Hello,

We build vineyard machinery in small series, and our growers want to stop running diesels beside the villages. Please design a battery-electric straddle tractor with a driver's cab and a vine trimmer on its front. We expect to sell 30 a year.

It drives astride one row. The wheel marks are already there, 1.4 m apart in some plots and 1.5 m in others, equal to the row spacing, with sown cover close beside them. The driver changes plots several times a day and should not have to get out. Shoots up to 1.85 m high must pass underneath. The trimmed hedge should be 0.5 to 0.65 m thick at mid height, its crown cut anywhere from 1.2 to 1.5 m and its flanks from 0.6 m upward. The trimmer must survive touching a post.

The plots climb at up to 25% and lean sideways by up to 10%; the cab should stay level on the side slope. With the trimmer on, the tightest turn must fit inside a radius of 5.5 m. The farm tracks call for 10 km/h. Ready for work it may weigh 2.8 t at most, because the soil is easily compacted. The shed door is 3.0 m high.

It must trim for 8 hours on a charge, and refill within 4 hours from the yard's 400 V, 32 A, five-pole socket. The front lift should carry 100 kg besides the trimmer. We also want shallow hoeing in both lanes, 50 mm deep, and hidden stones must not bend anything costly. It should steer along the row by satellite with the driver aboard, and people at the seat and behind the machine must be able to stop it.

We have to sell it below 160,000 euros with the trimmer. Our works does fabrication, machining and painting, and we have the usual foundries, forges, plastics moulders, and hydraulic and electronics suppliers.

Regards

# The design

**What the row dictates**

Nothing may cross the row below 1.85 m, so there can be no axle, tie rod or drive shaft between the sides. I get two narrow hulls, each on two wheels, joined only overhead.

The driver could sit in the middle, above the row. A floor at 2.06 m, 1.4 m of cab and 0.16 m of roof would make 3.6 m, and the shed door is 3.0 m. So the cab stands on the left hull, and the oil tank, pump and charger go on the right. Below 1.47 m the machine, at its narrowest, stays within about 843 mm of its middle, but for the seat's cushion, which reaches 895. Only above 1.47 m does the cab widen to 1,055, higher than a neighbouring trimmed hedge.

A fixed track of 1,450 would run every tyre 25 mm off its mark all day. Bolted spacers would cure that, but the driver would have to get out. I join the hulls with four telescopic tubes, two in front and two behind, giving a track of 1,360 to 1,560. Tubes of 90 x 10 slide on acetal bushes in honed sleeves. At the widest track the bushes are still 265 apart between their middles. Two electric rams of 5 kN each move them. Dragging one side's two tyres across the ground would take 0.7 x 2 x 6.9 = 9.7 kN plus the bushes' friction, which leaves no margin, so the track only changes while the wheels roll. A smaller ram on the trimmer's beam follows by half, and keeps the cutters over the row.

**Four wheels, each on its own**

At 2.8 t, a 25% climb needs 6.7 kN, and soft ground at 8% another 2.1 kN. On tyres of 411 mm radius that is 8.8 x 411 / 4 = about 905 N m a wheel. I buy one wheel drive for all four places: a 48 V motor, a 45:1 planetary reducer and a spring brake, rated at 910 N m and 12 km/h. The brake's 40 N m becomes 1,800 N m at the wheel. Two rear brakes alone then hold 8.8 kN, so the front ones may be released while they steer.

Each front wheel has its own self-locking steering gearbox. Twisting a tyre under 6.9 kN takes roughly 0.7 x 6.9 kN x 0.113 m = 545 N m. Rolling it round the kingpin, 154 mm away at the ground, adds 85. The gearbox gives 750, and 1,250 at its peak for a wheel that bears more than its quarter. Lock is 53 degrees.

For levelling, each wheel hangs on two parallel links 376 long, moving 25 up and 156 down. The ram acts 278 from the link's root and the wheel 360, so it needs 6.9 x 360 / 278 = 8.9 kN. The 6.8 kN electric rams that suit the front lift would be too weak. A 50 mm hydraulic cylinder at 10 MPa pushes 19.6 kN. The pump turns only as fast as the open valves ask, and load-holding valves carry the weight in between.

**Eight hours from two hulls**

At 5 km/h, rolling 2.5 t on soft ground takes 1.96 kN x 1.39 m/s = 2.7 kW, or about 3.4 kW from the battery. I allow 1.8 kW for the knives and 0.55 kW for everything else: 5.75 kW, or 46 kWh over the day. Eight lithium iron phosphate modules of 25.6 V and 230 Ah hold 47.1 kWh. Four go under each hull's lid, as two strings of 51.2 V. A high-voltage pack would have thinner cables, but would ask for specially trained people in every farm workshop. The charger has a separate output for each pack, so the link cable between the packs only evens them out in work.

That budget also rules out hydraulic knife motors. They would draw about 1 kW more for the same cutting, or 8 kWh a day, and I have 1 kWh to spare. A motor for each of the ten knives would be simple, but the price argues against it. Three 1.5 kW motors drive them through elastic ribbed belts at 72:45, which gives 2,500 rpm.

**The cutters**

Two hanging bars with four knives each trim the flanks, and a flat topper with two cuts the crown. The knives are 440 long on spindles 284 to 340 apart, so neighbours run in two planes 26 apart and their sweeps overlap. Deflectors are 3 mm aluminium: one bar's flat of 1,290 x 355 is about 3.7 kg, where steel would be 11, far out in front. Knives are wear steel with ground edges.

Each bar swings back 17 degrees against a spring preloaded to 1,200 N. At a lever of 168 mm, the bar yields to about 260 N at its middle. A bar that has swung back could reach a turned tyre, so the controller holds the lock to 15 degrees while the knives run.

With the trimmer and 100 kg more, the lift carries about 300 kg. At its lowest, each ram needs 1.47 x 658 / 257 = 3.8 kN of its 6.8.

Under each hull a hoe trails on parallel links. An M6 bolt in double shear holds its stem. It breaks at about 9.6 kN, and through levers of 65 and 248 that is 2.5 kN at the blade.

**How thirty a year get built**

Moulds, patterns and press tools would have to be paid off over very few machines. So hulls, uprights, noses and knuckles are laser-cut, folded or sawn steel, welded and painted: S355 for most of what carries the wheels (the knuckle's folded yoke is S235), mostly 3 mm S235 for the enclosures. Machining is kept mainly for bearing seats, bosses, kingpins, pins, spindles and pulleys. Forks 80 wide with 25 mm pins, and lugs 32 apart with 16 mm pins, serve most pivots, and all eight levelling links share one tube and one boss.

Each corner is built on a bench and bolted to its hull. The right side then slides onto the left side's tubes. Only then are the corner bolts tightened and the dowels reamed and driven, so that the tubes set the alignment. Batteries, cab, lift and trimmer follow. Inverters and the fuse box sit in a duct along each hull's inner side, behind a screwed cover. Motor leads run side by side in cleats, with free bights at the steering and levelling joints. Across the arches, cables and hoses hang in bights that allow for the 200 mm of track travel.

**Against the brief**

- Track 1.4 and 1.5 m from the seat: the range is met, 1,360 to 1,560, but only while rolling; whether the rams' force is enough then is to be tested.
- Shoots of 1.85 m: met under the arches, 2,056 clear with the hulls at their lowest. Missed under the topper ahead of them, which rises only to about 1.7 m at normal hull height, so uncut shoots of that height pass only with the trimmer off. Its links and ram need 150 mm more rise, plus clearance, and the links more length, or the raised topper all but meets the side knives.
- Hedge thickness: the knives are set by spanner from about 410 to 750 at mid bar, so the cut is met. The driver must get out for that, though. Whether thickness changes from plot to plot is still to be asked of you; if it does, the spacing screws and clamps must be worked from the seat. Above about 1.25 m, however, the trimmer's feed cable and hoses leave only some 400 between them at the narrowest track, and a thick hedge will brush them. Lower down, at about 0.9 m, the steering noses stand some 590 apart at that track and will brush it too. Cable and hoses must be led further out, and the noses' inner ends set back, until a 650 hedge passes.
- Crown: met, about 1.05 to 1.7 m. Flanks: met, down to about 0.4 m with the crown at 1.5 m.
- Touching a post: to be tested for the side bars. Their 17 degrees are about 227 mm at mid bar, used up in 0.16 s at 5 km/h, so the blow on the swing stop must first be worked out, and the swing enlarged if it bends anything. Missed for the topper, which has no breakaway. It must get a sprung pivot like the bars', far enough forward that it cannot swing back into their knives, with its preload worked out and tested.
- 25% climb: to be tested. At 2.8 t it takes 905 of the rated 910 N m, on a guessed 8% for soft ground; how long the motors can give more must be had from their maker. Speed: met, 12 km/h.
- 10% side slope: met, 11.6% at the widest track.
- Turn: met, about 4.6 m over the topper, and 4.8 at the widest track with the lift lowered; the knives must be stopped. The topper's longer links will add some 0.1.
- Mass: I expect about 2,500 kg with the trimmer, both hoes and all the brackets, and the larger modules and thicker uprights will bring it to about 2,665. A driver of 75 kg makes it 2,740, which leaves 60 of the 2.8 t for the cab's stronger frame, the topper's pivot and the larger charger. Whether that is enough isn't shown: their masses must be worked out, and the machine is to be weighed.
- Shed door: met, 2,723 at the beacon with the lift lowered, and 2,879 with the hulls fully raised.
- Eight hours: to be tested when new, missed when aged. On paper, trimming on level ground uses 98% of a new battery, so an aged one, or a day with hoeing as well, will fall short. The modules must grow to 314 Ah, which adds some 115 kg and needs taller bays. At 80% health they still hold 51.4 kWh, and at 2.8 t the day takes 49.6, so eight hours on an aged battery are still to be tested.
- Charging: met with the modules as drawn, about 3.1 hours at 15 kW; missed with the larger ones, at 4.3. The charger and its leads must grow to 20 kW, of the socket's 22; at 19 kW into the batteries that is about 3.4 hours, to be tested.
- 100 kg on the lift: met, at 3.8 kN of each ram's 6.8.
- Hoeing depth: met, 54 mm with the hull fully raised. The blades start 360 from the row's middle at the narrowest track, so the strip under the vines stays unhoed. Stones: to be tested.
- Satellite steering: receiver and controller are fitted; to be tested. Nothing detects obstacles, so it must not run without a driver. It would also steer on after the driver had left the seat, so the seat switch stops it in satellite work as in manual work.
- Stopping: met, with a button at the seat and one on each hull's tail.
- Price: not costed; parts and hours must be priced against the 160,000 euros before release. Sheet and tube without tooling, one wheel drive, shared pivots and three knife motors serve it.

The heaviest bending is in the arches. With tubes of 70 x 10, one tyre at full sideways grip would put 0.7 x 6.06 x 2.25 / 2 = 4.8 kN m into each of two, or 192 MPa in the plain tube. I estimate some 330 at the weld's toe, and with driver and full payload that would reach the yield of S355. At 2.8 t it would be 355 x 2.8 / 2.47 = 402 MPa. So the tubes are 90 x 10, whose section modulus brings the toe to 402 x 24.9 / 45.4 = 220 MPa; their sleeves are 115 x 7.5, and the end plates 140 wide. That leaves the uprights weaker than the tubes. At the end plate's lower edge, 2.07 m up, an upright takes 0.7 x 6.06 x 2.07 = 8.8 kN m on a section modulus of 47 cm3, or 187 MPa. By the same measure its weld's toe would see 187 x 402 / 192 = 392 MPa at 2.8 t, beyond the yield of S355. The uprights' walls must grow from 5 to 8 mm, which brings the toe to 392 x 47 / 65 = 283 MPa and adds some 50 kg. Tubes and uprights need strain gauges before the first sale, and from their readings the welds' fatigue life under the headland turns, which these sums leave out, must be worked out. The cab has not been sized as a roll-over structure either, and that must be settled too. Its frame and anchorages must be sized for a roll-over at 2.8 t and proved by a load test; that will add mass.

**Uprights, cab, topper, battery bays, noses and trimmer hoses still to be redrawn**

None of these changes is in the model that follows. The uprights and the cab's frame hold up its first drive; the topper, the batteries and their charger, the noses and the trimmer's cable and hoses hold up its first sale.

design.py (build123d, millimetres) builds the pieces and their assembly, and ends with product, the parts list, where each made piece names the folder of its shop programs. Part 1 of 7:

FILE: design.py
"""Battery-electric straddle tractor for vineyards, with a three-cutter vine trimmer on its front lift.

x runs to the driver's left, y to the rear, z up. Sizes are given for the left side and the front axle.
"""

import functools
import math
from collections import defaultdict, namedtuple
from contextlib import contextmanager
from types import SimpleNamespace

from build123d import *


# ---------------------------------------------------------------- Stock and finishes
T2, T3, T5, T6, T8, T10, T13, T16, T19 = 1.9, 3.04, 4.76, 6.35, 7.94, 9.53, 12.7, 15.88, 19.05
Section = namedtuple("Section", "w h wall")  # hollow section; its corners have a radius of two walls
CLEAR = {3: 3.4, 5: 5.5, 6: 6.6, 8: 9, 10: 11, 12: 13.5, 16: 17.5}  # ISO 273, medium
CLINCH_HOLE, RIVET_NUTS = 8.7, {6: (9, 14), 8: (11, 16)}  # for an M6 self-clinching nut; blind rivet nuts across and long
PITCH = {3: 0.5, 5: 0.8, 6: 1, 8: 1.25, 10: 1.5, 12: 1.75, 16: 2, 20: 2.5, 24: 3}
S235, S355, C45, PIN_STEEL, WEAR_STEEL = "mild steel S235", "structural steel S355", "steel C45", "alloy steel 42CrMo4", "wear steel 450 HB"
AL_SHEET, AL_BAR = "aluminium 5052-H32", "aluminium 6061-T6"
CREAM, BLACK, ORANGE, ZINC, SILVER = "#e9e4d2 paint", "#25272b paint", "#ee6f1c paint", "zinc steel", "aluminium"
X, Y, Z = Vector(1, 0, 0), Vector(0, 1, 0), Vector(0, 0, 1)

# ---------------------------------------------------------------- Pivots
PIN, SMALL_PIN, PIN_PLAY, END_FLOAT = 25, 16, 0.06, 0.5
PIN_ENDS = {PIN: (32, 8, 20, 28), SMALL_PIN: (22, 5.5, 12, 17)}  # head across flats and high, thread and its length
FORK, LUG_GAP = 80, 32  # clear between the plates of a pivot
FORK_MID, LUG_MID = (FORK + T8) / 2, (LUG_GAP + T8) / 2
FORK_GRIP, LUG_GRIP = FORK + 2 * T8, LUG_GAP + 2 * T8
BOSS_D, BOSS_LONG, BOSS_HOLE, BUSH_D, BUSH_LONG = 39.8, 78, 40, 28, 30
CRUSH_TUBES = {12: (20, 3.5), 16: (25, 4)}  # outside and wall of what keeps a bolt from crushing a hollow section
LUG_HIGH, LUG_BASE = 32, 64
EYE_WIDE, EYE_OFFSET = 30, 39  # a ram's narrow eye; how far an offset eye reaches to its plate
EYE_FORK = EYE_WIDE / 2 + EYE_OFFSET + 2

# ---------------------------------------------------------------- Wheels and their drives; z runs outward from the tyre's middle
AXLE_Y, WHEELBASE, WHEEL_X, TYRE_R = 40, 2160, 680, 411
TYRE_LUGS, RIM_R, RIM_HALF = 17, 203, 127  # 320/65 R16 on a 10 inch rim
LUG_ROWS = [(-14, 2, 411, 372, 13), (30, -5, 410, 372, 21), (80, -13, 406, 364, 19), (125, -19, 397, 345, 17), (154, -21.5, 382, 315, 17)]  # z, angle, tip and root radius, half width
DISC_Z, DISC_D, DISC_THICK, DISC_CIRCLE, HUB_CIRCLE, HUB_PILOT = 90, 360, T13, 310, 140, 60
HUB_PLATE_X, MOTOR_D, DRIVE_CIRCLE, DRIVE_FLANGE = 484, 190, 225, 15
DRIVE_Z = HUB_PLATE_X + T16 - WHEEL_X
MOTOR_TAIL, WHEEL_RATIO, BRAKE_D, BRAKE_LONG = -285, 45, 150, 55
HUB_PLATE = [(-135, -135, 30), (135, -135, 30), (135, 130, 30), (75, 219, 10), (-75, 219, 10), (-135, 130, 30)]
LEG_HALF = 120
GUARD_BACK, GUARD_KNEE, GUARD_END, GUARD_HALF, GUARD_LOW, GUARD_HIGH, GUARD_PEAK = 308, 362, 480, 70, -110, 55, (372, 108)
GUARD_SCREWS, GUARD_SIDE = [(430, -85), (465, -85), (447, -60), (430, 30), (465, 30), (412, 48)], LEG_HALF + 0.5 + T3
MOTOR_LEADS = [(-20, 14), (-5, 14), (10, 14), (22, 8)]  # side by side: three cores of 50 mm2, and the lead of brake and encoder; place and diameter
OUTLET_X, OUTLET_R, OUTLET, OUTLET_LEAN = 428, 116, (24, 62), 30  # they are potted in an outlet on the motor's shell, which leans toward the hull
CLEAT, CLEAT_LANE, CLEAT_BOLTS, LEAD_SLOT = (74, 24, 50), 37, (-31.5, 31.5), (64, 26)

# ---------------------------------------------------------------- Steering; z runs up the kingpin from the nose's underside
KINGPIN_AT, KINGPIN_LEAN, STEER_RANGE = (383, AXLE_Y, 810), 10, 53
NOSE_HALF, NOSE_HIGH, NOSE_FLOOR, NOSE_WALL = 115, 171, T16, T8  # the nose carries the wheel's load from the head tube to the tower
NOSE = [(-71, NOSE_FLOOR), (-71, 105), (-38, NOSE_HIGH), (335, NOSE_HIGH), (352, NOSE_FLOOR)]
NOSE_COVER = [(-66, 0, 6), (340, 0, 6), (322, NOSE_HIGH - 3, 6), (-36, NOSE_HIGH - 3, 6)]
NOSE_MOUTH = [(306, NOSE_FLOOR), (300, 134, 15), (0, 134, 30), (-35, 100, 20), (-35, NOSE_FLOOR)]
NOSE_SCREWS = [(-50, 32), (-20, 150), (54, 150), (233, 150), (308, 150), (320, 32)]
HEAD_TUBE_D, HEAD_TUBE_END, HEAD_TUBE_BORE = 100, -185, 76
SHROUD = [(-69, 0), (-55, -130), (45, -130), (115, 0)]
TAPER_BORE, TAPER_D, TAPER_WIDE, SEAL_WIDE = 60, 85, 17, 8  # 32912
TAPER_SEAT = TAPER_D - 0.03  # N7
KINGPIN_D, KINGPIN_TAIL, KINGPIN_NECK, KINGPIN_FILLET, HUB_TOP = 70, -291, 50, 1, 93
KEY_WIDE, KEY_HIGH, KEY_LONG, KEY_DEEP, KEY_Z = 14, 9, 70, 5.5, 53  # DIN 6885
GEARBOX_SCREWS = [(x, y) for x in (-35, 150) for y in (-80, 80)]
SECTOR_R, PINION_R, SECTOR_Z, WORM_CENTRES, WORM_Z = 96, 24, (37, 72), 63, 88  # module 3, 4:1, under a worm stage
STEER_MOTOR_D, STEER_MOTOR_AT = 80, (246, 62)
YOKE_TOP, YOKE_KNEE, YOKE_SEAM, YOKE_END, YOKE_HALF, SHELF_Z = -196, -262, -305, -515, 72, -281
YOKE_SLOT_X, SHELF_SLOT, NOSE_CLEAT = 5, (-4, 69), (8, 60)  # the motor's leads rise through the shelf and the yoke's rear slot to a cleat behind the nose

# ---------------------------------------------------------------- Uprights and levelling links; points are (y, z)
POST, POST_X, POST_Y, POST_KNEE, POST_LEAN = Section(80, 120, 5), 380, 580, 1600, 21
HULL_LOW, HULL_HIGH, DECK_Z, RAIL_Z = 865, 1120, 1063, 2460
LINK, LINK_OVER = Section(60, 60, 5), 35
LINK_ROOT, LINK_TIP, LINK_APART, LINK_LUG = (475, 1150), (115, 1260), 200, 290
LINK_HOLES = (180, 240)
LEVEL_RANGE = (-24, 4)  # degrees that a link's tip rises
TOP_PIN = (340, 2130)
CHEEK = [(420, HULL_LOW, 20), (640, HULL_LOW), (640, 1590), (240, 1590, 35), (240, 1375, 30), (325, 1320, 30), (325, 1110, 30)]
PAD = [(312, HULL_LOW + 8, 8), (636, HULL_LOW + 8, 8), (636, 1055, 8), (312, 1055, 8)]
PAD_BOLTS, NUT_ROOM = [(y, z) for y in (335, 395, 555, 615) for z in (900, 1030)], 50
PAD_DOWELS, DOWEL = [(345, 965), (605, 965)], (16, 30)  # reamed through doubler, wall and pad once both halves run on the arches
POST_BOLT = (0, 740)  # on the front upright's face
BRACKET_NOSE = [(380, 2185, 45), (292, 2150, 45), (250, 1800, 60), (262, 1605, 15)]
FRONT_BRACKET = [(600, 1605, 15), (655, 1690, 15), (778, 2030, 15), (745, 2060, 15), *BRACKET_NOSE]
REAR_BRACKET = [(620, 1605, 15), (620, 2055, 15), (510, 2070, 30), *BRACKET_NOSE]
BRACKET_WINDOW = [(325, 1760, 20), (440, 1740, 20), (530, 1960, 25), (360, 2050, 25)]
FRONT_BOLTS_Z, REAR_BOLTS_Z = (1700, 1780, 1940, 2020), (1700, 2020)
FIN_X, FIN_TOP, FIN_EDGE = 407, 1950, [(690, 1135, 10), (765, 1560, 40)]  # behind the front upright, beside its cables
TOWER_TOP = [(160, 1295, 30), (52, 1305, 10)]
TOWER_FRONT = -45
TOWER_GUSSET, TOWER_GUSSETS_X = (65, 60, 10), (-17, 71)  # long, deep and blunt ends; in the nose, under each tower plate
LEG_LOW, LEG_KNEE, LEG_NOTCH, LEG_CLEAT_Z, LEG_MOUTH = 545, 790, (-92, -52, 650), 755, 62  # the motor's leads rise between the leg plates, and leave under its face
CAP, CAP_BOLTS = [(-40, -77, 8), (60, -77, 8), (60, 163, 8), (-40, 163, 8)], (98, 140)

# ---------------------------------------------------------------- Telescopic arches
SLEEVE_D, SLEEVE_WALL, ARCH_D, ARCH_WALL, SLEEVE_MOUTH, ARCH_TIP = 115, 7.5, 90, 10, 200, -325  # the sleeves are honed cylinder tube, bore 100 H8
TRACK_Z, ARCH_APART, GUIDE_LONG, TRACK_TRAVEL = 2252, 220, 60, 200
ARCH_GROUND, ARCH_RUN, GUIDE_PLAY = 89.5, 250, 0.3  # a tube is ground and chromed from its tip up to the wiper's lip
POST_IN = POST_X - POST.w / 2
ARCH_PLATE, ARCH_THICK = (140, 360), T19  # locates the tubes, and is stiff enough to lead their bending into the upright's side walls
ARCH_ROOT = POST_IN - ARCH_THICK
GUIDE_SCREW = 45  # from a bush's outer end

# ---------------------------------------------------------------- Hulls
HULL_IN, HULL_OUT = POST_X + FORK / 2 + T8 + T16, 840
BAY_IN, BAY_OUT = HULL_IN + T5, HULL_OUT - T3
BAY_MID, BAY_WIDE = (BAY_IN + BAY_OUT) / 2, BAY_OUT - BAY_IN
BULKHEAD_Y, WELL_Y, DECK_Y, TAIL_Y, HULL_END, TAIL_X = 1240, 1345, 1750, 2570, 2800, 640
SILL_Z, SILL_Y, SILL_LIP, LID_Y, LID_END, BROW_X = 1062, 300, 31, 305, 1283, 620
WALL_TOP, FLOOR_Z = DECK_Z - T5, HULL_LOW + T5
DRAINS_Y = (318, 1330)
TREAD_HOLES = [(x, y) for x in (680, 705, 730) for y in range(1480, 1681, 50)]  # in the well's floor
OUTER_WALL = [(290, HULL_LOW, 10), (1740, HULL_LOW), (1780, 735, 14), (1900, 835, 200), (2250, 890, 900), (TAIL_Y, 810, 10), (TAIL_Y, WALL_TOP), (DECK_Y, WALL_TOP),
              (DECK_Y, 890, 10), (WELL_Y, 890, 10), (WELL_Y, HULL_HIGH), (176, HULL_HIGH, 8), (166, 1100, 15)]
INNER_WALL = [(294, HULL_LOW), (HULL_END, HULL_LOW), (HULL_END, WALL_TOP), (DECK_Y, WALL_TOP), (DECK_Y, HULL_HIGH), (SILL_Y - 2, HULL_HIGH), (SILL_Y - 2, SILL_Z), (184, SILL_Z)]
LID_SCREWS = [(BAY_MID + x, y) for x in (-140, 140) for y in (319, 1266)]
FRONT_SCREWS = [(x, up) for x in (-170, 170) for up in (30, 195)] + [(k * 60, 195) for k in (-1, 1)]  # across, and up the sloping front
WALL_BOLTS, WALL_SCREWS = [(1297, 1071), (1297, 986)], [(1768, 872), (1800, 872), (1778, 832)]
DUCT_Y, DUCT_LIP = (650, DECK_Y), 35
DUCT_SCREWS = [(y, z) for y in (700, 930) for z in (HULL_LOW + 22, HULL_HIGH - 22)] + [(y, HULL_LOW + 22) for y in (1350, 1700)]
CLEAT_SCREWS, DUCT_SLOTS = [(y, 1043) for y in (757, 1018, 1290)], [(678, z) for z in range(912, 1073, 16)]
MODULE, MODULES_Y, MODULE_X = (178, 450, 215), (559, 1011), (562, 745)  # the front ones lift straight out, and the rear ones slide forward after them
MODULE_SCREWS, MODULE_EYES, PLUG_Y, PLUG_D = [(0, -220), (0, 217)], [(-66, -221), (66, 221)], 160, 28  # in the end plates; uneven screws let it in one way round only
STRING_D, STRING_LANE, STRING_Z, STRING_HOLE = 18, 40, 1095, 30  # 95 mm2; its plug passes the bare hole
DUCT_Z = 975
UNIT_BASE, UNIT_LEDGE = 5, 20
INVERTER, FUSE_BOX, RAM_DRIVER, SWITCH_BOX, BOX_LEDGE = (200, 150, 70), (276, 150, 80), (130, 110, 45), (320, 134, 90), 48  # the two boxes' feet reach beyond their glands
GLAND_LONG, SMALL_GLAND, STRING_GLAND, MAIN_GLAND = 28, 29, 32, 35  # M25 and M32, across
LEADS_X, LEADS_Z, MAINS_X, MAINS_Z = (390, 423), (1001, 1035), 386, (918, 964)  # the glands in the ends of fuse box and inverters
STUDS, STUD_Z, BOOT_X, BOOT_END = (-57, -19, 19, 57), 955, 364, 912  # an inverter's outputs lie on its face, behind the duct's cover
SWITCH_AT, KNOB_Z, SWITCH_GLANDS_Y, CHARGE_GLANDS = (sum(MODULE_X) / 2, sum(MAINS_Z) / 2), 30, 1296, (-17, 17)  # behind the battery bulkhead, with its isolator toward the well
DUCT_UNITS = [("Inverter", INVERTER, 815), ("Fuse box", FUSE_BOX, 1100), ("Inverter", INVERTER, 1420), ("Ram driver", RAM_DRIVER, 1655)]
LEAD_D, MAIN_D, CORE_D, LINK_D, SLEEVED_D = 16, 22, 13, 28, 20  # 70, 150 and 35 mm2; 2 x 35 mm2; two hoses and a lead in one sleeve
LUG_HOLES = {CORE_D: 22, MOTOR_LEADS[0][1]: 26, STRING_D: STRING_HOLE, MAIN_D: 36}  # a power lead's lug passes the bare hole, and a slit grommet then closes it
WALL_WAYS = {"lamp": (1060, 1098, 7), "plus": (SWITCH_GLANDS_Y, MAINS_Z[1], MAIN_D), "minus": (SWITCH_GLANDS_Y, MAINS_Z[0], MAIN_D), "control": (1268, LEADS_Z[0], 10)}  # y, z and cable, from the duct into the hull
TOP_WAYS = {"link": (385, 1150, LINK_D), "lift": (378, 672, 9), "tail lamp": (422, 1700, 6), "tail stop": (422, 1725, 6)}  # x, y and cable: each has a sealing grommet of its own
LEFT_WAYS = {"front track": (366, 698, 9), "rear track": (395, 1712, 9), "supply": (412, 1256, 8), "coils": (372, 1264, 8), "bus": (392, 1246, 8), "lamps": (392, 1268, 5)}
RIGHT_WAYS = {"pump plus": (415, 938, CORE_D), "pump minus": (415, 905, CORE_D), "valves": (392, 1246, 8)}
LEAD_WAYS = {k: [(370, DUCT_UNITS[k][2] + stud, d) for stud, (_, d) in zip(STUDS[::way], MOTOR_LEADS)] for k, way in ((0, 1), (2, -1))}  # under each inverter
BOTTOM_WAYS = {"steering": (432, 705, 9), "belly": (430, 1575, 9), **dict(enumerate(LEAD_WAYS[0] + LEAD_WAYS[2]))}
DUCT_CLEATS_Y, DUCT_DRAINS_Y = (670, 1700), (960, 1260)
FAN_D, FANS_Z, FAN_SCREWS = 80, (930, 1050), [(-39, -39), (39, 39)]
TAIL_UNITS, TAIL_Z = {"Emergency stop button": 505, "Tail lamp": 592}, (WALL_TOP + HULL_LOW) / 2
CONNECTOR_AT, CONNECTOR, CONNECTOR_SCREWS = (405, 935), (46, 90), (-60, 60)
LAMP_AT, LAMP = (697, 485), (200, 90, 130)
LAMP_WAY, LAMP_HOLE, LAMP_STUD = (LAMP_AT[0], LAMP_AT[1] + 75), 11, 18
LINK_GUARD_X, LINK_GUARD_Y, LINK_GUARD_TOP, LINK_GUARD_BOLTS = 458, (2135, 2500), 1750, [(482, 2180), (482, 2460)]
LINK_GUARD_LOW, LINK_GUARD_LIP, LINK_GUARD_SCREWS = 1140, 42, [(370, 2160), (425, 2160)]  # its front wall, which is screwed under the console's table
SEAT_AT, SEAT_BOLTS = (680, 2060), [(x, y) for x in (-100, 100) for y in (-120, 120)]
TANK, VALVES_AT, VALVES_Z, PUMP_AT = (300, -140, 330, 410), (70, -245), 350, (70, -20)  # about the seat's bolts; wide, front, rear, high
LEVEL_VALVES, LEVEL_VALVES_AT, LEVEL_PORTS = (80, 170, 70), (-100, 30), (-60, -20, 20, 60)  # on the tank
LEVEL_COILS, BANK_COILS, COIL_LONG, BANK_TOP, BANK_SENSOR_Z = [(x, y) for y in LEVEL_PORTS for x in (-20, 20)], [(x, y) for x in (-26, 26) for y in (-35, 35)], 55, 280, 172  # two to each valve
VALVE_DRIVER, TANK_PAD, PUMP_BOX = (130, 110, 45), 12, (105, 272)  # the pump motor's terminal box, behind its axis and up it
TANK_UNITS = [("Pump drive", INVERTER, 100), ("Valve driver", VALVE_DRIVER, 320)]  # on the tank's back, so far up

# ---------------------------------------------------------------- Belly tools, as raised, and ladder; points are (y, z)
TOOL_BAR, TOOL_X, TOOL_Z, TOOL_BAR_Y, SHOE_BOLTS = Section(60, 60, 4), 395, 400, (835, 1665), (-55, 55)
HANGER, BELLY_X, BELLY_FLANGE, HANGER_BOLTS = Section(80, 60, 4), 500, (96, 190), [(x, y) for x in (-28, 28) for y in (-68, 68)]
BELLY_PAD, BEARER_DEEP, BEARER_END, BEARER_KNEE, BEARER_TAB = (96, 270), 62, 16, 570, 30  # the pad lies between two bearers under the floor, which run from tabs on the inner wall to the floor's outer seam
BELLY_TIP, BELLY_LONG, BELLY_APART, BELLY_EAR, BELLY_LUG = (1195, 720), 480, 115, 50, 380
BELLY_RISE, BELLY_DROP, HOE_DEPTH = 22, 61, 55  # the trailing links' whole swing keeps the hoe at its depth under a hull that is levelled fully up
BELLY_RAM_Z, BELLY_MOTOR = 750, (70, 56)  # the ram's eye on the hanger; its motor across, and how far beside it
CROSS_BAR_Y, CROSS_BAR_X, STEM_X, HOE_Z = 1275, (365, 815), 560, 285
STEM = [(1270, HOE_Z), (1405, HOE_Z), (1405, 555, 30), (1335, 555, 30), (1335, 390, 40), (1270, 320, 20)]
STEM_PIVOT, STEM_SHEAR, STEM_PLAY = (1370, 520), (1370, 455), 0.2  # an M6 bolt of class 4.6 shears at 2.5 kN on the hoe, which then swings back and up
HOE_BLADE, SHOE_Y = [(70, 1255, 10), (70, 1410, 10), (-200, 1440, 10), (-200, 1390, 10), (-40, 1255, 20)], 1335
TINES_Y, TINE_D, TINE_DROP, TINE_REACH, TINE_BEND, TINE_FOOT, TINE_BOLT = (1000, 1070, 1140, 1210), 10, 85, 90, 30, 6, 16
LADDER_Y, LADDER_X, STEPS_Z, STEP_WIDE, LADDER_LOW = (1355, 1735), 795, (395, 540, 685), 80, 355
LADDER_BOLTS = [(LADDER_X + x, y) for x in (-24, 24) for y in (1400, 1690)]

# ---------------------------------------------------------------- Cab and canopy
CAB_FRONT, CAB_REAR, CAB_TUBE, CAB_FOOT = 1290, 2560, Section(50, 50, 4), 53
CAB_EDGE = [(838, 1130), (838, 1470), (1055, 1680), (1055, RAIL_Z)]  # x, z
CAB_FRONT_IN, CAB_REAR_IN, CAB_BOLTS_X, CAB_BOLTS_IN, CAB_SHOE = 345, 470, (510, 640, 755), 30, 46  # the posts stand on shoes, which are bolted to anchors in the hull
CAB_SCREW = (CAB_EDGE[0][0] - CAB_TUBE.h / 2, 1408)
WINDOW_OUT, WINDOW_LOW, WINDOW_HIGH = (955, 995), 1745, 2415
GLASS, GLASS_HOLE, WASHER = 5, 8.5, 1.6
WINDSCREEN = [(350, 1712, 15), (1020, 1712, 15), (1020, 2450, 15), (350, 2450, 15)]
WINDSCREEN_SCREWS = [(x, 1728) for x in (372, 510, 778)] + [(975, z) for z in (1872, 2112, 2361)] + [(372, 2432), (680, 2432), (366, 2080)]
SIDE_SCREEN = [(970, 1082, 15), (DECK_Y, 1082, 15), (DECK_Y, 2497, 15), (1100, 2497, 15), (1100, 2420, 40), (970, 2000, 100)]
SIDE_SCREWS_Y = (1130, 1420, 1710)
RAIL, RAILS_X, ROOF_Y = Section(80, 40, 3), (POST_X, 1030), (800, HULL_END)
RAFTER, RAFTERS_Y, ROOF_X = Section(40, 80, 2), (820, 1775, 1825, 2780), (-700, 1066)
RAFTER_Z = RAIL_Z + RAIL.h
PANEL, PANEL_X, PANEL_BOLTS_X = (1700, 995, 40), 150, (-500, 750)
FASCIA_X, FASCIA_Z, FASCIA_IN, FASCIA_TAB = 1070, (2450, 2612), 1004, (1360, 1540, 2395)
RECEIVER, RECEIVER_AT = (120, 105, 58), (872, 2555)
FASCIA_SCREWS_Y, BEACON_Y, ANTENNA_AT, ANTENNA_STUD = (860, 1450, 2050, 2600), 2715, (1034, 885), 14
BEACON_ARM_D, BEACON_OUT, BEACON_UP, BEACON_BEND = 20, 105, 115, 50
MIRROR_Z = (2150, 2350)
DASH_X, DASH_Y, DASH_Z, DASH_TOP, DASH_IN = (425, 790), 1130, (1200, 1565), 1655, 40
SOCKET_AT, SOCKET_D, SOCKET_FLANGE, PILLAR_D = (1205, 1505), 66, 90, 16  # IEC 60309, 32 A, five poles
SOCKET_SCREWS = [(y, z) for y in (-35, 35) for z in (-35, 35)]
DASH_PILLARS = [(x, z) for x in (460, 755) for z in (1230, 1540)]
BOARD, BOARD_AT, BOARD_HOLES, STANDOFF = (100, 70, 1.6), (690, 1470), [(x, y) for x in (-45, 45) for y in (-30, 30)], 10
BOARD_TERMINALS = {"supply": (-30, -1), "enable": (-10, -1), "seat": (10, -1), "beacon": (30, -1), "controller": (-30, 1), "relay": (-10, 1), "lamps": (10, 1), "bus": (30, 1)}  # x, and which edge
CONTROLLER, CONTROLLER_AT, CONVERTER, CONVERTER_AT = (140, 110, 40), (545, 1450), (190, 110, 60), (605, 1300)
RELAY, RELAY_AT, KEY_AT = (130, 50, 40), (560, 1585), (715, 1622)
CONTROL_SCREWS, DASH_WAYS = (-25, 25), [(462, 1368), (670, 1565)]
CONSOLE_Y, CONSOLE_Z, CONSOLE_TABLE, CONSOLE_FOOT = 1950, (900, 1545), (345, 456, 1770, 2345), (110, 150)  # at the driver's right hand; the table roofs the rear levelling links
CONSOLE_BOLTS = [(CONSOLE_Y + y, z) for y in (-42, 42) for z in (925, 1025)]
CONTROLS_X, CONTROLS = 402, {"Trimmer command box": 1815, "Emergency stop button": 1890, "Hand controller": 2055}
HOOD_WAYS = {"mains": (1190, 1302, 18), "supply": (1258, 1300, 8), "coils": (1264, 1326, 8), "bus": (1234, 1326, 8), "lamps": (1276, 1284, 5)}  # y, z and cable
DASH_HOLE, LOW_BORES, HIGH_BORES = 40, [(0, -11, 5), (-8, 0, 5), (0, 10, 5), (9, 4, 6), (9, -4, 6)], [(9, 6, 5), (-4, 10, 6), (-10, 0, 6), (0, -10, 6)]  # x, z and cable in each sealing insert
CAB_WAYS, CAB_CLEATS = {"plus": (372, 1360, CORE_D), "minus": (404, 1360, CORE_D)}, [(362, 1545), (362, 1685)]  # the left pack's charging leads; screws of the harness's cleats
SOCKET_BOX = (50, 75)  # the inlet's sealed back box
HOOD_EARTH, FRAME_EARTH = (1165, 1420), (765, 1400)
CHARGER, CHARGER_AT = (380, 260, 120), (BAY_MID, 1555)

# ---------------------------------------------------------------- Front lift; points are (y, z)
ARM, ARM_X = Section(60, 100, 4), POST_IN - T8 - FORK / 2
ARM_ROOT, ARM_TIP, ARM_APART, ARM_LUG, LIFT_RANGE = (320, 1560), (-95, 2085), 180, 250, (-41, 4)
ARM_PLATE, ARM_PLATE_AT, ARM_PLATE_SCREWS = (84, 44), 195, (-20, 20)
TOOL_POST, TOOL_POST_Y, TOOL_POST_Z, HOOK_PIN, LOCK_Z = Section(70, 70, 4.5), -390, (1870, 2340), (-390, 2156), 1925
ARM_CHEEK, ARM_WEB_Y = [(280, 1335, 30), (403, 1370), (403, 1570), (280, 1605, 30)], 399
RAM_EAR, EAR_WEB = [(305, 2085, 25), (408, 2108), (408, 2168), (305, 2175, 25)], (404, 2138)
HOOK_PLATE = [(-355, 1865), (-45, 1865, 15), (-45, 2130, 20), (-215, 2205, 20), (-352, 2205, 8), (-377, 2165), (-377, 2143.5, 12), (-403, 2143.5, 12), (-403, 2160), (-428, 2185, 8), (-480, 2180, 25), (-485, 2065, 60),
              (-340, 2055, 30), (-275, 1990, 40), (-355, 1955, 10)]
LATCH = [(-425, 2110, 25), (-235, 2080, 25), (-235, 2215, 20), (-290, 2290, 14), (-325, 2235, 10), (-425, 2215, 20)]
LATCH_BOLTS = [(-270, 2115), (-290, 2180)]

# ---------------------------------------------------------------- Cross beam, mast and head
BEAM, BEAM_SLEEVE, BEAM_Y, BEAM_Z, BEAM_HALF, SLEEVE_LONG = Section(60, 60, 4), Section(70, 70, 3.6), -560, 2380, 820, 100
POST_SLEEVE, LINER_LONG, LINER_FLANGE, LINER_PLAY = Section(80, 80, 5), 15, 3, 0.8  # sleeves that slide have an acetal liner in each end
POST_LINER_LONG, LINER_SCREWS, LINER_SCREW_IN, NIPPLE_Y = 38, (-16, 16), 19, 23  # the beam's liners are long, screwed in and greased, for they bear the trimmer's twist
SHIFT_Y, SHIFT_LONG, SHIFT_EAR = -452, 400, 80  # the side shift's ram lies behind the beam
COLLAR_X, SET_BOLTS, SET_BOLT_OUT, WELD_NUT = 185, (-25, 25), 20, (19, 10)
MAST_Y, MAST_HALF, MAST_Z, MAST_TOP, MAST_DEEP = -595, 125, (2215, 2440), (45, 2585), 100
TILT_Z, TILT_LEVER, TILT_BASE, TILT_RANGE = 2255, (68, 2310), (-15, 2540), (-10, 10)  # x, z
TILT_Y = MAST_Y - T8 - FORK / 2
MAST_RIB_X, MAST_RIB_DEEP, MAST_BOLTS = 15, 22, (-105, 105)
WIDTH_BAR, WIDTH_SLEEVE, WIDTH_Y, WIDTH_Z, WIDTH_HALF = Section(50, 50, 4), Section(60, 60, 3.6), -720, 2155, 440
HEAD_HALF, CLAMP, CLAMP_X, CLAMP_LONG, CLAMP_BOLTS, HEAD_BOLTS, SPACING_TRAVEL = 110, Section(70, 70, 5), 265, 134, (-45, 40), (-80, 80), 85
WIDTH_STOP_X = CLAMP_X + CLAMP_LONG / 2 + LINER_FLANGE + SPACING_TRAVEL + 6.5
SPACING_Y, SPACING_LEAD, SPACING_LUG_X, SPACING_LONG = WIDTH_Y + 62, 4, 85, 320  # a Tr16 x 4 screw behind the width bar
SPACING_JOURNAL, SPACING_FLANGE, SPACING_SCREWS = 12, 12, (-19, 19)
BOX, BOX_Y, BOX_Z, STAND_X = (640, 345, 125), -395, 2500, 90
BOX_BOLTS, BOX_SCREWS = [(x, y) for x in (-140, 140) for y in (-110, 110)], [(x, z) for x in (-306, 306) for z in (38, 62, 88, 112)]
BOX_WAYS, BOX_HOLE, BOX_INLET, INLET_HOLE = [(x, -145) for x in (-246, -215, 215)], 18, (100, 95), 16
FEED_WAY, SHIFT_WAY = (225, 42), (160, 42)  # x and z in the box's back wall
FEED_D, KNIFE_CABLE_D, RAM_CABLE_D, SEAL_LIP = 28, 14, 9, 4  # 2 x 35 mm2; 3 x 6 mm2 with Hall cores; 3 x 1.5 mm2 with signal cores; a grommet's hole less its bore
COMB, COMB_X, COMB_Z, COMB_SCREWS = (200, 45, 30), 185, 45, (-75, 75)
KNIFE_DRIVER, KNIFE_DRIVERS_X = (150, 110, 55), (-210, 0, 210)

# ---------------------------------------------------------------- Topper arm; points are (y, z)
TOPPER_ROOTS, TOPPER_REACH, TOPPER_RANGE = [(-840, 2225), (-862, 2110)], (-350, -105), (-10, 30)
TOPPER_LUG, TOPPER_BASE, TOPPER_LINK_WIDE = 250, (-790, 2310), 44
TOPPER_POST, TOPPER_POST_TOP = Section(80, 50, 3), (-1238, 2100)
TOPPER_EAR_X, TOPPER_LINK_X = (FORK - T8) / 2, FORK_MID + 1
HEAD_BRACKET = [(-750, 2130), (-750, 2345, 25), (-820, 2345, 25), (-875, 2240, 20), (-900, 2080, 28), (-800, 2080, 20)]

# ---------------------------------------------------------------- Cutters; x runs along the bar, y to the rear, z along the spindles from the deflector's knife side
BAR_AT, BAR_SPLAY, BAR_LONG, BAR_SPINDLES, BAR_MOTOR = (255, -865, 1940), 7.5, 1290, (160, 500, 840, 1140), 330
TOPPER_AT, TOPPER_HALF, TOPPER_SPINDLES = (0, -1470, 1560), 296, (-142, 142)
TOPPER_PITCH, POST_SET_BACK = 6, 4
CASING_HALF, CASING_DEEP, DEFLECTOR_REAR, DEFLECTOR_LIP, LIP_ANGLE, FLAP, FLAP_ANGLE = 65, 40, 290, 50, 60, 105, 25
CASING_GAP, SPINE_SHOE = 2.5, 40  # between a casing and its welded frame, whose ends are welded from outside only
CASING_IN = T3 + CASING_DEEP
CASING_TOP = CASING_IN + T3
CASING_SCREWS, FLAP_SCREW, TOPPER_BOLT_X = [(x, y) for x in (676, 982, 1012, 1272) for y in (-22, 22)], (20, 270), 275
SPINE, SPINE_TOP = Section(60, 50, 4), -162
SPINE_Y, SPINE_Z = CASING_HALF + SPINE.h / 2, T3 + SPINE.w / 2
BAR_SCREWS, TOPPER_SCREWS = (40, 440, 840, 1240), (-240, -90, 90, 240)
SWING_AT, STRUT_BASE, STRUT_X = (-130, SPINE_Y), (45, 220), 345
SWING_RANGE, SWING_STOP, STRUT_SPARE = 17, (37, 77), 6  # a block between the hangers, so far from the pivot, ends the swing short of the nose with the lift at its top, and of the strut's stroke
BEARING_BORE, BEARING_D, BEARING_WIDE, HOUSING_BORE, HOUSING_BOLTS = 20, 42, 12, 35, (-50, 50)  # 6004
SPINDLE_NECK, SPINDLE_SEAL = 25, 7  # for a lip seal 25 x 35 x 7
SNAP_RING_D, SNAP_RING_THICK, BEARING_PROUD = 46.3, 1.12, 2.06  # 6004 NR to ISO 464: the ring is clamped between the housing and the sheet
INNER_SEAT, OUTER_SEAT, RING_RECESS = 10.2, 9.3, (SNAP_RING_D + 0.4, 1.1)  # neither bearing bottoms; the outer one floats by 1.3
PULLEY_TOP = BEARING_PROUD + CASING_DEEP
BEARING_SEAT, FLOATING_SEAT = BEARING_D - 0.02, BEARING_D + 0.01  # N7 on the knife side, H7 on the other
DIAMOND = [(80, 0, 14), (0, 44, 36), (-80, 0, 14), (0, -44, 36)]
SET_SCREW_Z, SPACER_FLATS, SPACER_STUD, MOTOR_KEY = 37.5, 13, 14, 5
HATCH, HATCH_COVER, HATCH_SCREWS = (104, 78), (124, 120), (-50, 50)
SPINDLE_PULLEY, MOTOR_PULLEY, PULLEY_FACES = 72, 45, (4.5, 32.5)
RIB_PITCH, RIB_ANGLE, RIB_DEEP, RIB_ROOT, RIBS, BELT_BACK = 2.34, 40, 2.1, 0.5, 5, 1.7  # ISO 9982, section PJ
GROOVES = [sum(PULLEY_FACES) / 2 + k * RIB_PITCH for k in range(-RIBS, RIBS + 1)]
LANES = GROOVES[RIBS // 2], GROOVES[-1 - RIBS // 2]
KNIFE_MOTOR_D, KNIFE_MOTOR_LONG, KNIFE_SHAFT, ADAPTER, KNIFE_MOTOR_CIRCLE = 110, 150, 14, 15, 85
KNIFE_Z, KNIFE_HUB_D, KNIFE_HUB, KNIFE_PILOT, KNIFE_SCREWS = {"Short": -34, "Long": -60}, 54, 12, 16, (-18, 18)
KNIFE_WING = [(40, 35, 80), (120, 56), (219, 20), (218, -16, 8), (192, -30, 15), (120, -10, 120)]
KNIFE_LAND, KNIFE_BEVEL = 0.4, 20
KNIFE_ANGLES = {1: (52, 48, 48, 50), -1: (28, 30, 27, 20), 0: (-14, -3)}


# ================================================================ Geometry
def sin(degrees):
    return math.sin(math.radians(degrees))


def cos(degrees):
    return math.cos(math.radians(degrees))


def tan(degrees):
    return math.tan(math.radians(degrees))


def ring_of(count, diameter, start=0):
    return [(diameter / 2 * cos(start + k * 360 / count), diameter / 2 * sin(start + k * 360 / count)) for k in range(count)]


def turned(point, about, degrees):
    u, v = point[0] - about[0], point[1] - about[1]
    return about[0] + u * cos(degrees) - v * sin(degrees), about[1] + u * sin(degrees) + v * cos(degrees)


def moved(point, u, v):
    return point[0] + u, point[1] + v


def on_link(root, tip, run, rise):
    """The point so far along a forward-pointing link and so far above it."""
    u, v = ((b - a) / math.dist(root, tip) for a, b in zip(root, tip))
    return root[0] + u * run + v * rise, root[1] + v * run - u * rise


def post_y(z):
    """The middle of a front upright at a height."""
    return POST_Y + (z - POST_KNEE) * tan(POST_LEAN)


def nose_top(x):
    return KINGPIN_AT[2] + (x - KINGPIN_AT[0]) * tan(KINGPIN_LEAN) + NOSE_HIGH / cos(KINGPIN_LEAN)


def hub_plate_at(z):
    """How far the hub plate stands from the kingpin, at a place along the kingpin."""
    return (HUB_PLATE_X - KINGPIN_AT[0] + z * sin(KINGPIN_LEAN)) / cos(KINGPIN_LEAN)


def feet(size):
    """The fixing holes of an electronic unit: one at each end of its base, or two on a large one."""
    return [(k * (size[0] / 2 - 10), y) for k in (-1, 1) for y in ((-100, 100) if size[1] > 200 else (0,))]


Ram = namedtuple("Ram", "long travel body rod pin eye")  # between the eyes as drawn; stroke in and out; diameters; the base eye's bore and its two ends


def ram_between(base, tip, pivot, swing, *sizes):
    long = math.dist(base, tip)
    return Ram(long, sorted(round(math.dist(base, turned(tip, pivot, angle)) - long, 1) for angle in swing), *sizes)


WIDE_EYE, NARROW_EYE, OFFSET_EYE = (-BOSS_LONG / 2, BOSS_LONG / 2), (-EYE_WIDE / 2, EYE_WIDE / 2), (-EYE_WIDE / 2, EYE_OFFSET)
LEVEL_TIP = on_link(LINK_ROOT, LINK_TIP, LINK_LUG, LINK.h / 2 + LUG_HIGH)
LIFT_TIP = on_link(ARM_ROOT, ARM_TIP, ARM_LUG, LINK.h / 2 + LUG_HIGH)
TOPPER_TIPS = [moved(root, *TOPPER_REACH) for root in TOPPER_ROOTS]
TOPPER_TIP = on_link(TOPPER_ROOTS[0], TOPPER_TIPS[0], TOPPER_LUG, TOPPER_LINK_WIDE / 2 - 4 + LUG_HIGH)
STRUT_TIP = (STRUT_X, SPINE_Y + SPINE.h / 2 + LUG_HIGH)
LEVEL_RAM = ram_between(TOP_PIN, LEVEL_TIP, LINK_ROOT, [-a for a in LEVEL_RANGE], 58, 25, PIN, WIDE_EYE)
LIFT_RAM = ram_between(TOP_PIN, LIFT_TIP, ARM_ROOT, [-a for a in LIFT_RANGE], 56, 30, PIN, WIDE_EYE)
TRACK_RAM = Ram(2 * (ARCH_ROOT - LUG_HIGH), [0, TRACK_TRAVEL], 60, 30, SMALL_PIN, NARROW_EYE)
TILT_RAM = ram_between(TILT_BASE, TILT_LEVER, (0, TILT_Z), TILT_RANGE, 40, 20, SMALL_PIN, OFFSET_EYE)
TOPPER_RAM = ram_between(TOPPER_BASE, TOPPER_TIP, TOPPER_ROOTS[0], [-a for a in TOPPER_RANGE], 40, 20, SMALL_PIN, (1 - FORK / 2 + T8, FORK / 2 - T8 - 1))
STRUT = ram_between(STRUT_BASE, STRUT_TIP, SWING_AT, (0, SWING_RANGE), 28, 12, SMALL_PIN, OFFSET_EYE)
LONG_STRUT = STRUT._replace(travel=[STRUT.travel[0] - STRUT_SPARE, 0])
SHIFT_RAM = Ram(SHIFT_LONG, [0, TRACK_TRAVEL / 2], 50, 25, SMALL_PIN, NARROW_EYE)
SPRING_D, SPRING_WIRE, SPRING_TURNS, SPRING_SEATS = 38, 8, 18, (40, 34)
SMALL_MOTOR_D = 70
LEVEL_PORT = (62, 200)  # behind the barrel and down from its eye
LINK_LONG, ARM_LONG, TOPPER_LONG = math.dist(LINK_ROOT, LINK_TIP), math.dist(ARM_ROOT, ARM_TIP), math.hypot(*TOPPER_REACH)
BELLY_TIPS = [BELLY_TIP, moved(BELLY_TIP, 0, -BELLY_APART)]
BELLY_ROOTS = [moved(tip, -BELLY_LONG * cos(BELLY_RISE), -BELLY_LONG * sin(BELLY_RISE)) for tip in BELLY_TIPS]
HANGER_Y = BELLY_ROOTS[0][0] - BELLY_EAR - HANGER.h / 2
BEARERS_Y = [HANGER_Y + k * (BELLY_PAD[1] + T8) / 2 for k in (-1, 1)]
BELLY_BASE, BELLY_EYE = (HANGER_Y + HANGER.h / 2 + LUG_HIGH, BELLY_RAM_Z), on_link(BELLY_ROOTS[0], BELLY_TIP, BELLY_LUG, -TOOL_BAR.h / 2 - LUG_HIGH)
BELLY_RAM = ram_between(BELLY_BASE, BELLY_EYE, BELLY_ROOTS[0], (0, -BELLY_DROP), 56, 30, SMALL_PIN, NARROW_EYE)
HOE_SWING = BELLY_RISE + math.degrees(math.asin((HOE_Z - T8 - T5 + HOE_DEPTH) / BELLY_LONG - sin(BELLY_RISE)))  # on level ground
HOE_STROKE = round(math.dist(BELLY_BASE, turned(BELLY_EYE, BELLY_ROOTS[0], -HOE_SWING)) - BELLY_RAM.long)
TOPPER_POST_FOOT = turned(moved(TOPPER_AT[1:], SPINE_Y + POST_SET_BACK, T3 + SPINE.w), TOPPER_AT[1:], TOPPER_PITCH)
TOPPER_LEAN = math.degrees(math.atan2(TOPPER_POST_TOP[0] - TOPPER_POST_FOOT[0], TOPPER_POST_TOP[1] - TOPPER_POST_FOOT[1]))
CAB_LINE = [(CAB_EDGE[0][0] - CAB_TUBE.h / 2, HULL_HIGH + T3 + T10), moved(CAB_EDGE[1], -CAB_TUBE.h / 2, 11), moved(CAB_EDGE[2], -CAB_TUBE.h / 2, 11), moved(CAB_EDGE[3], -CAB_TUBE.h / 2, 0)]
CAB_FLARE = math.degrees(math.atan2(CAB_LINE[2][0] - CAB_LINE[1][0], CAB_LINE[2][1] - CAB_LINE[1][1]))


# ================================================================ Features, used inside BuildPart
def profile(points, plane=Plane.XY):
    """A closed outline through points (x, y), or (x, y, corner radius)."""
    with BuildSketch(plane) as sketch:
        with BuildLine():
            Polyline(*[p[:2] for p in points], close=True)
        make_face()
        for x, y, radius in (p for p in points if len(p) > 2):
            fillet(sketch.vertices().sort_by_distance((x, y, 0))[0], radius)
    return sketch.sketch


def oblong(x0, x1, y0, y1, radius=0):
    return [(x, y, radius) if radius else (x, y) for x, y in ((x0, y0), (x1, y0), (x1, y1), (x0, y1))]


def centred(wide, high, radius=0):
    return oblong(-wide / 2, wide / 2, -high / 2, high / 2, radius)


def prism(points, start, end, plane=Plane.XY, mode=Mode.ADD):
    extrude(profile(points, plane.offset(start)), end - start, dir=plane.z_dir, mode=mode)


def plate(points, thick):
    """A flat plate about its own middle plane."""
    prism(points, -thick / 2, thick / 2)


def window(points, plane=Plane.XY, reach=30):
    prism(points, -reach, reach, plane, Mode.SUBTRACT)


def rod(diameter, start, end, points=((0, 0),), plane=Plane.XY, mode=Mode.ADD):
    with Locations(plane.offset((start + end) / 2)), Locations(*points):
        Cylinder(diameter / 2, abs(end - start), mode=mode)


def holes(diameter, points=((0, 0),), plane=Plane.XY, span=(-30, 30)):
    """Holes at a thread's own size are tapped."""
    rod(diameter, *span, points, plane, Mode.SUBTRACT)


def spun(points, mode=Mode.ADD):
    """A body of revolution about z through points (radius, z)."""
    revolve(profile(points, Plane.XZ), Axis.Z, mode=mode)


def bushing(outside, bore, start, end, lead=0.5):
    r, b = outside / 2, bore / 2
    spun([(b + lead, start), (r - lead, start), (r, start + lead), (r, end - lead), (r - lead, end), (b + lead, end), (b, end - lead), (b, start + lead)])


def cutting_edge(start, end):
    """The bevel on a blade that lies on z = 0, with its metal left of the edge."""
    way = (end - start).normalized()
    prism([(-1, KNIFE_LAND - tan(KNIFE_BEVEL)), (15, KNIFE_LAND + 15 * tan(KNIFE_BEVEL)), (-1, 7)], 0, (end - start).length, Plane(start, x_dir=Z.cross(way), z_dir=way), Mode.SUBTRACT)


def run_on(start, end, by=22):
    start, end = Vector(*start[:2]), Vector(*end[:2])
    over = (end - start).normalized() * by
    return start - over, end + over


def hexagon(flats, start, end):
    prism(ring_of(6, flats / cos(30)), start, end)


def box_tube(section, start, end, mitres=(0, 0)):
    """A length of hollow section along z; a mitre tilts the cut about x."""
    w, h, wall = section
    over = [h * bool(angle) for angle in mitres]
    prism(centred(w, h, 2 * wall), start - over[0], end + over[1])
    prism(centred(w - 2 * wall, h - 2 * wall, wall), start - h, end + h, mode=Mode.SUBTRACT)
    for z, angle, keep in zip((start, end), mitres, (Keep.TOP, Keep.BOTTOM)):
        if angle:
            split(bisect_by=Plane((0, 0, z), x_dir=X, z_dir=(0, -sin(angle), cos(angle))), keep=keep)


def round_tube(outside, wall, start, end):
    rod(outside, start, end)
    holes(outside - 2 * wall, span=(start, end))


FROM_SIDE = Plane((0, 0, 0), x_dir=Y, z_dir=X)  # points are (y, z)
FROM_FRONT = Plane.XZ  # points are (x, z); offsets run forward


def folded(thick, faces, inward, radius=None):
    """Folded sheet. faces: the corners of its flats on one skin, drawn with sharp folds; the metal of the first lies toward inward.
    Each flat is bent off the first one before it that shares an edge; other shared edges are left as open seams."""
    radius = radius or thick
    faces = [[Vector(*p) for p in face] for face in faces]
    normal = lambda face: sum((a.cross(b) for a, b in zip(face, face[1:] + face[:1])), Vector()).normalized()
    sides = lambda face: list(zip(face, face[1:] + face[:1]))

    def shared(first, second):
        for i, (a, b) in enumerate(sides(first)):
            way = (b - a).normalized()
            for k, (c, d) in enumerate(sides(second)):
                low, high = sorted(((c - a).dot(way), (d - a).dot(way)))
                if max((p - a).cross(way).length for p in (c, d)) < 1e-4 and min(high, (b - a).length) - max(low, 0) > 1:
                    return i, k, (d - c).dot(way) > 0

    if normal(faces[0]).dot(Vector(inward)) > 0:
        faces[0].reverse()
    bends, setback = [], defaultdict(float)
    for k in range(1, len(faces)):
        touching = [i for i in range(k) if shared(faces[i], faces[k])]
        if shared(faces[touching[0]], faces[k])[2]:
            faces[k].reverse()
        for i in touching:
            a, b, _ = shared(faces[i], faces[k])
            start, end = sides(faces[i])[a]
            angle = normal(faces[i]).get_angle(normal(faces[k]))
            convex = normal(faces[i]).cross(normal(faces[k])).dot(end - start) > 0
            bent = i == touching[0]
            setback[i, a] = setback[k, b] = (radius + thick * convex) * tan(angle / 2) if bent else thick * tan(angle / 2) + 0.3
            bends += [(i, a, k, b, angle, convex)] * bent
    flats = []
    for i, face in enumerate(faces):
        up = normal(face)
        lines = [(a + up.cross(way := (b - a).normalized()) * setback[i, k], way) for k, (a, b) in enumerate(sides(face))]
        flats.append([p + u * ((q - p).cross(v).dot(up) / u.cross(v).dot(up)) for (p, u), (q, v) in zip(lines[-1:] + lines, lines)])
    solids = [Solid.extrude(Face(Wire.make_polygon(flat)), normal(face) * -thick) for flat, face in zip(flats, faces)]
    for i, a, k, b, angle, convex in bends:
        (start, end), up = sides(flats[i])[a], normal(faces[i])
        way = (end - start).normalized()
        low, high = sorted((p - start).dot(way) for p in sides(flats[k])[b])
        p, q = start + way * max(low, 0), start + way * min(high, (end - start).length)
        axis = Axis(p - up * (radius + thick), way) if convex else Axis(p + up * radius, -way)
        solids.append(Solid.revolve(Face(Wire.make_polygon([p, q, q - up * thick, p - up * thick])), angle, axis))
    add(solids[0].fuse(*solids[1:], tol=1e-4).clean())


def strip(line, start, end, plane=Plane.XY):
    """The flats of a section with parallel folds: line lies in the plane, and they run from start to end off it."""
    at = lambda p, z: plane.from_local_coords((*p, z))
    return [[at(a, start), at(b, start), at(b, end), at(a, end)] for a, b in zip(line, line[1:])]


# ================================================================ The list of pieces
Piece = namedtuple("Piece", "make flip entry")  # flip: the piece's own axis that is turned round when it goes on the right side
PIECES = {}

def listed(flip, entry):
    def enter(make):
        folder = make.__name__.removeprefix("make_")
        PIECES[folder.replace("_", " ").capitalize()] = Piece(functools.cache(make), flip, entry if "bought" in entry else {"folder": folder, **entry})
        return make
    return enter


def made(material, finish, flip="z", **words):
    return listed(flip, {"material": material, "finish": finish, **words})


def bought(name, material, finish, grams, flip="x", **words):
    return listed(flip, {"bought": name, "material": material, "finish": finish, "grams": grams, **words})


def tapped(size, points, start, end):
    return [{"male": False, "d": size, "pitch": PITCH[size], "from": [*p, start], "to": [*p, end]} for p in points]


def refinished(name, of, finish):
    PIECES[name] = PIECES[of]._replace(entry={**PIECES[of].entry, "finish": finish})


def other_hand(make):
    with BuildPart() as part:
        add(mirror(make(), Plane.YZ, mode=Mode.PRIVATE))
    return part.part


# ================================================================ Standard fasteners
HEXAGONS = {6: (10, 4, 5.2, 7), 8: (13, 5.3, 6.8, 9.2), 10: (16, 6.4, 8.4, 11.4), 12: (18, 7.5, 10.8, 14.4), 16: (24, 10, 14.8, 19.6), 20: (30, 12.5, 18, 24), 24: (36, 15, 21.5, 28.7)}  # flats; head, nut and lock nut high
BUTTONS = {3: (5.7, 1.65, 2), 5: (9.5, 2.75, 3), 6: (10.5, 3.3, 4), 8: (14, 4.4, 5)}  # across, high, key
WASHERS = {12: (13, 24, 2.5), 16: (17, 30, 3)}  # ISO 7089: bore, outside, thickness
SCREW_KINDS = {"Bolt": "ISO4017", "Shear bolt": "ISO4017", "Button screw": "ISO7380", "Cap screw": "ISO4762", "Set screw": "ISO4026"}


def screw_shape(kind, size, long):
    with BuildPart() as screw:
        spun([(0, -long), (size / 2 - 0.6, -long), (size / 2, 0.6 - long), (size / 2, 0), (0, 0)])
        if kind in ("Bolt", "Shear bolt"):
            hexagon(HEXAGONS[size][0], 0, HEXAGONS[size][1])
            return screw.part
        across_head, high, key = {"Button screw": BUTTONS.get(size), "Cap screw": (1.5 * size + 1 * (size < 12), size, round(0.8 * size)), "Set screw": (0, 0, size / 2)}[kind]
        if kind == "Button screw":
            spun([(0, 0), (across_head / 2, 0), (across_head / 2, 0.25 * high), (0.38 * across_head, 0.7 * high), (0.24 * across_head, high), (0, high)])
        elif kind == "Cap screw":
            rod(across_head, 0, high)
        prism(ring_of(6, key / cos(30)), high - 0.6 * (high or size), high, mode=Mode.SUBTRACT)
    return screw.part


def nut_shape(size):
    flats, _, high, over_insert = HEXAGONS[size]
    with BuildPart() as nut:
        hexagon(flats, 0, high)
        spun([(0, high), (0.47 * flats, high), (0.4 * flats, over_insert), (0, over_insert)])
        holes(size, span=(0, over_insert))
    return nut.part


def thin_nut_shape(size):
    with BuildPart() as nut:
        hexagon(HEXAGONS[size][0], 0, size / 2)
        holes(size)
    return nut.part


def washer_shape(bore, outside, thick):
    with BuildPart() as washer:
        round_tube(outside, (outside - bore) / 2, 0, thick)
    return washer.part


def clinch_nut_shape():
    with BuildPart() as nut:
        spun([(3, -0.9), (CLINCH_HOLE / 2, -0.9), (CLINCH_HOLE / 2, 0), (5.5, 0), (5.5, 4), (3, 4)])
    return nut.part


def rivet_nut_shape(size):
    outside, long = RIVET_NUTS[size]
    with BuildPart() as nut:  # its flush head and the bulge behind the wall are left out
        round_tube(outside, (outside - size) / 2, -long, 0)
    return nut.part


def grommet_shape(hole, wall, bores):
    """Its head lies on z = 0, and its barb behind the wall; bores: x, y and cable."""
    r = hole / 2
    with BuildPart() as grommet:
        spun([(0, 2.5), (r + 4, 2.5, 2), (r + 4, 0), (r, 0), (r, -wall), (r + 0.8, -wall), (r - 0.5, -wall - 2.5), (0, -wall - 2.5)])
        for x, y, d in bores:
            holes(d, [(x, y)])
    return grommet.part


def way_hole(cable):
    """Signal cables get their plugs' shells once they are laid."""
    return LUG_HOLES.get(cable, cable + SEAL_LIP)


def standard(name, catalogue, shape, *sizes, **words):
    PIECES.setdefault(name, Piece(functools.cache(lambda: shape(*sizes)), "x", {"bought": catalogue, "finish": ZINC, **words}))
    return name


# ================================================================ Pins, bosses and lugs
PIN_GRIPS = {"Fork pin": (PIN, FORK_GRIP), "Long pin": (PIN, FORK_GRIP + FORK + T8), "Hook pin": (PIN, FORK_GRIP + T8), "Lug pin": (SMALL_PIN, LUG_GRIP),
             "Eye pin": (SMALL_PIN, EYE_FORK + 2 * T8), "Bracket pin": (SMALL_PIN, FORK), "Topper pin": (SMALL_PIN, 2 * TOPPER_LINK_X + T8)}


def pivot_pin(name):
    """Hexagon head, plain shank, and a shoulder on which the lock nut seats without pinching the fork."""
    size, grip = PIN_GRIPS[name]
    flats, head, thread, run = PIN_ENDS[size]
    r, shoulder, root = (size - PIN_PLAY) / 2, grip + END_FLOAT, thread / 2 - 0.75 * PITCH[thread]
    with BuildPart() as pin:
        hexagon(flats, -head, 0)
        spun([(0, 0), (r, 0), (r, shoulder - 0.8), (r - 0.8, shoulder), (root, shoulder), (root, shoulder + 4), (thread / 2, shoulder + 4),
              (thread / 2, shoulder + run - 1.5), (thread / 2 - 1.5, shoulder + run), (0, shoulder + run)])
    return pin.part


def pin_thread(name):
    size, grip = PIN_GRIPS[name]
    thread, run = PIN_ENDS[size][2:]
    return [{"male": True, "d": thread, "pitch": PITCH[thread], "from": [0, 0, grip + END_FLOAT + run], "to": [0, 0, grip + END_FLOAT]}]


@made(PIN_STEEL, ZINC, "x", threads=pin_thread("Fork pin"))
def make_fork_pin():
    return pivot_pin("Fork pin")


@made(PIN_STEEL, ZINC, "x", threads=pin_thread("Long pin"))
def make_long_pin():
    return pivot_pin("Long pin")


@made(PIN_STEEL, ZINC, "x", threads=pin_thread("Hook pin"))
def make_hook_pin():
    return pivot_pin("Hook pin")


@made(PIN_STEEL, ZINC, "x", threads=pin_thread("Lug pin"))
def make_lug_pin():
    return pivot_pin("Lug pin")
